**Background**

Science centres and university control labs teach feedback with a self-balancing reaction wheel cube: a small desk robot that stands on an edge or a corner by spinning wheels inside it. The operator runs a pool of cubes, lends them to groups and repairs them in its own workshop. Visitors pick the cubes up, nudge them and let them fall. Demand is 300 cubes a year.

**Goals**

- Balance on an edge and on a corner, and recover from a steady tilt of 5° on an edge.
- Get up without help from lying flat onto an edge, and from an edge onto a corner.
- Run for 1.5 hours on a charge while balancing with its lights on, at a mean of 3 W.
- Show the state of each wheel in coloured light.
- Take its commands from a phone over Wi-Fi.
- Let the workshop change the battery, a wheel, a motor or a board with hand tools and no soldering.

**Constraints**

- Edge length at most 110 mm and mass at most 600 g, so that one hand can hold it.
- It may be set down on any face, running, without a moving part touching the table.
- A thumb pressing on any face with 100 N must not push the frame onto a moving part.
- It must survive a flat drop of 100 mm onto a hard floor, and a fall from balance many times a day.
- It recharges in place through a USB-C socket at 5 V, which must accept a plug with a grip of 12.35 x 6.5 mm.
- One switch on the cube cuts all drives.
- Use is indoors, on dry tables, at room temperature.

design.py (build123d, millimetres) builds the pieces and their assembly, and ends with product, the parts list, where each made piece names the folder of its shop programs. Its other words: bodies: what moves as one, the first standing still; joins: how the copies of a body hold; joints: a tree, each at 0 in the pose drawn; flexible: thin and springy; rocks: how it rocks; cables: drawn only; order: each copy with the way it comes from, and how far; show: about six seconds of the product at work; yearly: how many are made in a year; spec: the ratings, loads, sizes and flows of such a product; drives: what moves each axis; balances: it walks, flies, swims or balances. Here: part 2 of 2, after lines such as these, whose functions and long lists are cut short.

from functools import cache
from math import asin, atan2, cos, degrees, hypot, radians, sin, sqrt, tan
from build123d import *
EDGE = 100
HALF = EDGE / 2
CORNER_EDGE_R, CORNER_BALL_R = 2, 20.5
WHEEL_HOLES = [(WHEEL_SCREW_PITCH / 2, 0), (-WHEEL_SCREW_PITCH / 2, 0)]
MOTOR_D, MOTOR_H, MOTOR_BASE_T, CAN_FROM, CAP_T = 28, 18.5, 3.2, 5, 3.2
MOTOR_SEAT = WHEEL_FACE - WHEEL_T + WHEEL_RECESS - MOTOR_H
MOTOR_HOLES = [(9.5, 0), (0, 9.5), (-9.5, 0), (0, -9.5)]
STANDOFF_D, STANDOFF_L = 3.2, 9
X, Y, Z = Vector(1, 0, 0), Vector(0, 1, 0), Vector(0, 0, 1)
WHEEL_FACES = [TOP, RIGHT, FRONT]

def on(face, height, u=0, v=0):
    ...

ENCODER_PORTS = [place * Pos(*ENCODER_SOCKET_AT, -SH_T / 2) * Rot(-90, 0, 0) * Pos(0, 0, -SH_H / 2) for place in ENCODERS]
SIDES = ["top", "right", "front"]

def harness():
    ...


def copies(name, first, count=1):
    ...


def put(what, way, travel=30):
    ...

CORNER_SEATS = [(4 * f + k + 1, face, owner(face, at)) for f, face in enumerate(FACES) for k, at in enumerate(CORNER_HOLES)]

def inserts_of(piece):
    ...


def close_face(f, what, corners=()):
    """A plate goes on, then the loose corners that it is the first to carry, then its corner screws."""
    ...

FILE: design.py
def order():
    steps = [{"put": ["Motor cup-1"]}, *inserts_of("Motor cup-1")]
    for k, face in enumerate(WHEEL_FACES):
        n, out = k + 1, face.z_dir
        steps += [put(copies("Small insert", 2 * k + 1, 2), -out, 70),
                  {"group": f"motor {n}", "steps": [{"put": [f"Motor base-{n}", f"Motor stator-{n}", *copies("Motor bearing", 2 * k + 1, 2), f"Motor rotor-{n}"]},
                                                    put([f"Encoder magnet-{n}"], -out, 10)]},
                  put([f"@motor {n}"], out), put(copies("Motor screw, thread lock", 4 * k + 1, 4), -out, 80), {"put": [f"Lead tie-{n}"], "in_place": "tied"}]
    for k, face in enumerate(WHEEL_FACES):
        n, out = k + 1, face.z_dir
        steps += [{"group": f"encoder {n}", "steps": [{"put": [f"Encoder board-{n}"]}, put([f"Encoder side socket-{n}"], -out, 10)]},
                  put([f"@encoder {n}"], -out, 70), put(copies("Board screw, thread lock", 2 * k + 1, 2), -out, 75)]
    for k, face in enumerate(WHEEL_FACES):
        steps += [put([f"Encoder plug-{k + 1}"], ENCODER_PORTS[k].z_axis.direction, 70), put([f"Reaction wheel-{k + 1}"], face.z_dir),
                  put(copies("Wheel screw, thread lock", 2 * k + 1, 2), face.z_dir, 15)]
    for k, face in enumerate(WHEEL_FACES):
        n, out = k + 1, face.z_dir
        steps += [{"group": f"light {n}", "steps": [{"put": [f"LED board-{n}"]}, put([f"Light socket-{n}"], -out, 10)]},
                  {"group": f"wheel face {n}", "steps": [{"put": [f"Face plate-{n}"]}, put(copies("Ring screw", 4 * k + 1, 4), out, 15), put([f"Light ring-{n}"], -out, 15),
                                                         put([f"@light {n}"], -out, 15), put(copies("Ring nut", 4 * k + 1, 4), -out, 15), put([f"Light plug-{n}"], -out, 10)]},
                  *close_face(k, f"@wheel face {n}", [(n, -face.x_dir + face.y_dir)]), {"put": [f"Leg tie-{n}"], "in_place": "tied"}]
    sockets = [*copies("Motor socket", 1, 3), *copies("Encoder socket", 1, 3), *copies("Light socket", 4, 3), "Battery socket-1", "Balance socket-1", "Thermistor socket-1"]
    # The signal leads are plugged while the board is still outside; the motors' and the battery's plugs go in through the open bottom and back.
    steps += [{"group": "board plate", "steps": [{"put": ["Face plate-4"]}, put(copies("Standoff screw, thread lock", 1, 4), -X, 15),
                                                 put(copies("Standoff washer", 1, 4), X, 15), put(copies("Standoff", 1, 4), X, 15)]},
              {"group": "board", "steps": [{"put": ["Main board-1"]}, put(sockets, X, 15), put(["USB socket-1"], -X, 15), put(["@board plate"], -X, 15), put(copies("Board screw, thread lock", 7, 4), X, 20),
                                           put(copies("Encoder plug", 4, 3), X, 15), put(copies("Light plug", 4, 3), X, 15)]},
              *close_face(3, "@board", [(4, Y - Z)]),
              {"put": ["Bundle tie-1"], "in_place": "tied"},
              {"put": copies("Motor plug", 1, 3), "path": [[9, 0, 0], [0, 0, -30]]},
              {"put": ["Battery plug-1"], "path": [[9, 0, 0], [0, 50, 0]]},
              {"put": ["Balance plug-1"], "path": [[20, 0, 0], [0, 55, 0]]},
              {"put": ["Thermistor plug-1"], "path": [[6, 0, 0], [0, 40, 0]]},
              {"group": "battery", "steps": [{"put": ["Battery holder-1"]}, put(copies("Plate insert", 25, 4), Y, 10), put(copies("Battery pad", 1, 2), -Y), put(["Battery-1"], -Y),
                                             put(copies("Battery pad", 3, 2), -Y), {"put": copies("Battery strap", 1, 2), "in_place": "tied"},
                                             put(["Face plate-5"], Y, 15), put(copies("Plate screw, thread lock", 25, 4), Y, 15)]},
              *close_face(4, "@battery"),
              *close_face(5, "Face plate-6")]
    return steps


WHEELS = [f"{side} wheel" for side in SIDES]
EDGE_BALANCE = 38  # the tilt that brings its centre of mass over the lower front edge
WINDING_OHMS = 0.33
MOTOR = f"brushless outrunner motor 2309, 700 KV, {WINDING_OHMS} ohm, 11.1 V, 3 A rated, 25 A peak, with two shielded bearings 4x8x3"


def tapped(places, start, end, d=2, pitch=0.4):
    return [{"male": False, "d": d, "pitch": pitch, "from": [*at, start], "to": [*at, end]} for at in places]


def connector(name, grams, finish="white plastic"):
    return {"bought": name, "material": "PA6", "finish": finish, "grams": grams}


def cable_tie(finish):
    return {"bought": "cable tie 2.5 x 100, nylon, 80 N", "material": "PA6", "finish": finish, "grams": 0.1, "flexible": True}


product = {
    "name": "Self-balancing reaction wheel cube",
    "yearly": 300,
    "pieces": {
        "Face plate": {"folder": "face_plate", "material": "aluminium 7075-T6", "finish": "#242426 anodised"},
        "Corner": {"folder": "corner", "material": "PA12", "finish": "white plastic"},
        "Motor cup": {"folder": "motor_cup", "material": "PA12", "finish": "white plastic"},
        "Reaction wheel": {"folder": "reaction_wheel", "material": "aluminium 6061-T6", "finish": "#a01820 anodised"},
        "Light ring": {"folder": "light_ring", "material": "resin", "finish": "white plastic"},  # opal
        "Battery holder": {"folder": "battery_holder", "material": "PA12", "finish": "white plastic"},
        "Battery pad": {"folder": "battery_pad", "material": "foam", "finish": "black foam"},
        "Main board": {"folder": "main_board", "material": "FR4", "finish": "black plastic"},
        "Encoder board": {"folder": "encoder_board", "material": "FR4", "finish": "black plastic"},
        "LED board": {"folder": "led_board", "material": "FR4", "finish": "black plastic"},
        "Motor base": {"bought": MOTOR, "material": "aluminium 6061-T6", "finish": "black anodised", "grams": 5, "threads": tapped(MOTOR_HOLES, 0, MOTOR_BASE_T)},
        "Motor stator": {"bought": MOTOR, "material": "copper on silicon steel", "finish": "copper", "grams": 19},
        "Motor bearing": {"bought": MOTOR, "material": "bearing steel 100Cr6", "finish": "steel", "grams": 0.6},
        "Motor rotor": {"bought": MOTOR, "material": "aluminium and steel", "finish": "steel", "grams": 14, "threads": tapped(WHEEL_HOLES, MOTOR_H, MOTOR_H - CAP_T)},
        "Encoder magnet": {"bought": "encoder magnet 4 x 2, N35, magnetised across its diameter", "material": "neodymium", "finish": "nickel", "grams": 0.2},
        "Plate screw, thread lock": {"bought": "ISO10642 M2.5x6", "finish": "stainless steel"},
        "Ring screw": {"bought": "ISO10642 M2.5x12", "finish": "stainless steel"},
        "Standoff screw, thread lock": {"bought": "ISO10642 M2x6", "finish": "stainless steel"},
        "Wheel screw, thread lock": {"bought": "countersunk socket screw DIN 7991 M2x6, 10.9", "material": "bolt steel 23MnB4", "finish": "blackened steel", "grams": 0.2,
                                     "threads": [{"male": True, "d": 2, "pitch": 0.4, "from": [0, 0, -1], "to": [0, 0, -6]}]},
        "Motor screw, thread lock": {"bought": "ISO7045 M2x6"},
        "Board screw, thread lock": {"bought": "ISO7045 M2x6"},
        "Ring nut": {"bought": "ISO10511 M2.5", "finish": "blackened steel"},
        "Plate insert": {"bought": "INSERT M2.5x4"},
        "Small insert": {"bought": "INSERT M2x4"},
        "Standoff": {"bought": "round knurled standoff M2 x 9, female-female, 3.2 across", "material": "brass C360", "finish": "brass", "grams": 0.4, "threads": tapped([(0, 0)], 0, STANDOFF_L)},
        "Standoff washer": {"bought": "ISO7089 M2"},
        "Battery": {"bought": "lithium polymer battery 3S, 11.1 V, 0.45 Ah, 95 C, with balance lead and 100k thermistor", "material": "lithium polymer in foil", "finish": "aluminium", "grams": 42},
        "Battery strap": {"bought": "releasable cable tie 3.6 x 140, nylon", "material": "PA6", "finish": "white plastic", "grams": 0.5, "flexible": True},
        "Lead tie": cable_tie("black plastic"),
        "Leg tie": cable_tie("white plastic"),
        "Bundle tie": cable_tie("black plastic"),
        "Encoder side socket": connector("JST SH socket SM05B-SRSS-TB, 5 pins, 1 A", 0.1),
        "Encoder socket": connector("JST SH socket BM05B-SRSS-TB, 5 pins, 1 A", 0.1),
        "Encoder plug": connector("JST SH plug SHR-05V-S, 5 pins, 1 A", 0.05),
        "Light socket": connector("JST SH socket BM03B-SRSS-TB, 3 pins, 1 A", 0.1),
        "Light plug": connector("JST SH plug SHR-03V-S, 3 pins, 1 A", 0.05),
        "Balance socket": connector("JST XH socket B4B-XH-A, 4 pins, 3 A", 0.4),
        "Balance plug": connector("JST XH plug XHP-4, 4 pins, 3 A", 0.3),
        "Thermistor socket": connector("JST SH socket BM02B-SRSS-TB, 2 pins, 1 A", 0.1),
        "Thermistor plug": connector("JST SH plug SHR-02V-S, 2 pins, 1 A", 0.05),
        "Motor socket": connector("MR30PB board socket, 3 pins, 15 A, 30 A peak", 1.2),
        "Motor plug": connector("MR30 plug, 3 pins, 15 A, 30 A peak", 1.4, "black plastic"),
        "Battery socket": connector("AMASS XT30UPB-M socket, 2 pins, 15 A, 30 A peak", 0.9, "dark red plastic"),
        "Battery plug": connector("AMASS XT30U-F plug, 2 pins, 15 A, 30 A peak", 1.1, "dark red plastic"),
        "USB socket": {"bought": "USB Type-C socket, 16 pins, surface mount, 5 V, 3 A", "material": "stainless steel", "finish": "stainless steel", "grams": 0.8},
    },
    "bodies": {"frame": ["Motor cup-1"],
               **{name: [f"Motor rotor-{k + 1}", f"Encoder magnet-{k + 1}", f"Reaction wheel-{k + 1}", *copies("Wheel screw, thread lock", 2 * k + 1, 2)] for k, name in enumerate(WHEELS)}},
    "joins": [
        # The knurled inserts are melted in, not pressed, and the plugs hold by their sprung contacts
        *[[f"Plate insert-{n}", holder, "press"] for n, _, holder in CORNER_SEATS],
        *[[name, "Battery holder-1", "press"] for name in copies("Plate insert", 25, 4)],
        *[[name, "Motor cup-1", "press"] for name in copies("Small insert", 1, 6)],
        *[join for n in (1, 2, 3) for join in (
            [f"Encoder magnet-{n}", f"Motor rotor-{n}", "glue"],
            [f"Encoder side socket-{n}", f"Encoder board-{n}", "solder"], [f"Encoder plug-{n}", f"Encoder side socket-{n}", "press"],
            [f"Encoder socket-{n}", "Main board-1", "solder"], [f"Encoder plug-{n + 3}", f"Encoder socket-{n}", "press"],
            [f"Light socket-{n}", f"LED board-{n}", "solder"], [f"Light plug-{n}", f"Light socket-{n}", "press"],
            [f"Light socket-{n + 3}", "Main board-1", "solder"], [f"Light plug-{n + 3}", f"Light socket-{n + 3}", "press"],
            [f"Motor socket-{n}", "Main board-1", "solder"], [f"Motor plug-{n}", f"Motor socket-{n}", "press"])],
        ["USB socket-1", "Main board-1", "solder"],
        *[join for name in ("Battery", "Balance", "Thermistor") for join in ([f"{name} socket-1", "Main board-1", "solder"], [f"{name} plug-1", f"{name} socket-1", "press"])],
        *[[name, "Battery holder-1", "glue"] for name in copies("Battery pad", 1, 2)],
        *[[name, "Battery-1", "glue"] for name in copies("Battery pad", 3, 2)],
        *[[name, "Motor cup-1", "tie"] for name in copies("Lead tie", 1, 3) + copies("Leg tie", 1, 3)],
        *[[name, "Battery holder-1", "tie"] for name in copies("Battery strap", 1, 2)],
    ],
    "joints": [{"name": name, "type": "hinge", "on": "frame", "moves": name, "at": list(on(face, MOTOR_SEAT + MOTOR_H / 2).position), "axis": list(face.z_dir)}
               for name, face in zip(WHEELS, WHEEL_FACES)],
    # Direct drive at 0.0136 N m an ampere; the peak is that of 25 A, less 9% for saturation. Lifting the cube off a face toward the wheels takes 0.22 N m, and the whole jump 0.265.
    # The peak lasts 0.14 s, while a wheel is reversed from 7,000 rpm. The rated torque holds 6 degrees of tilt on an edge.
    "drives": [{"joint": name, "by": [f"Motor stator-{k + 1}", f"Motor rotor-{k + 1}"], "rated": 0.04, "peak": 0.31, "speed": 42000, "brake": False} for k, name in enumerate(WHEELS)],
    "balances": True,
    "rocks": {"axis": [1, 0, 0], "centre": [0, CORNER_EDGE_R - HALF, CORNER_EDGE_R], "range": [0, 45]},
    # Supply rails
    #   battery, 11.1 V, 42 A at most: two 18 AWG leads to the XT30 socket, then the 20 A fuse. Its thermistor goes by two leads to the charger, and its cells by four
    #     to the protector, which balances them, stops the charger at 4.25 V a cell and opens the main switch at 2.8
    #   motor rail, 11.1 V, 25 A at most during a jump: from the fuse through the two MOSFETs that the slide switch works, which cut all drives.
    #     Over 32 A, or a mean of 4 A, comparators reset both controllers. Braking sends up to 10 A back into the pack for 0.05 s, which is 0.03% of its charge
    #   4.3 V, 3 A: step-down converter on the motor rail, for the three light rings (36 LEDs of 15 mA: 0.54 A each at most), low enough for their 3.3 V data
    #   3.3 V, 3 A: step-down converter on the motor rail, for both controllers, the inertial sensor, the current amplifiers and the encoders
    #   USB-C, 5 V, 1.5 A: boost charger to the battery, 12.6 V at 0.45 A
    # Loads
    #   each motor: a gate driver, six 35 A MOSFETs that are all off during reset, a shunt and amplifier in two phases, an MR30 plug and three 22 AWG leads, which a jump warms by 5 C
    #   each encoder: SSI at 8 MHz, 3 microseconds a reading, by five 28 AWG leads with an SH plug at each end, pin 1 to pin 1: 3.3 V, ground, data, clock, select
    #   each light ring: one controller output, three 28 AWG leads with an SH plug at each end, pin 1 to pin 1: data, ground, 4.3 V
    #   the inertial sensor and the switch are on the main board; there is no brake, fan or stop button
    # Balancing takes 1.2 W: 0.8 for the boards, 0.3 for the motors and 0.1 for dark LEDs. The rings are held to a mean of 1.8 W, a quarter of full white,
    # so the 4.5 Wh that can be drawn last 1.5 h. At full white they would last half an hour.
    "cables": harness(),
    "order": order(),
    "show": [{"light": True, "seconds": 0.4},
             {"move": {"right wheel": 1440}, "seconds": 1.2},
             {"move": {"right wheel": 1260, "rock": EDGE_BALANCE + 3}, "seconds": 0.6},
             {"move": {"right wheel": 1620, "rock": EDGE_BALANCE - 2}, "seconds": 0.8},
             {"move": {"right wheel": 1260, "top wheel": 1080, "front wheel": -1080, "rock": EDGE_BALANCE}, "seconds": 2},
             {"move": {"right wheel": 1440, "top wheel": 720, "front wheel": -720, "rock": 0}, "seconds": 1}],
    "spec": {"size": [EDGE, EDGE, EDGE], "grams": 470,
             "volts": 11.1, "watts": 3, "run_hours": 1.5},
}
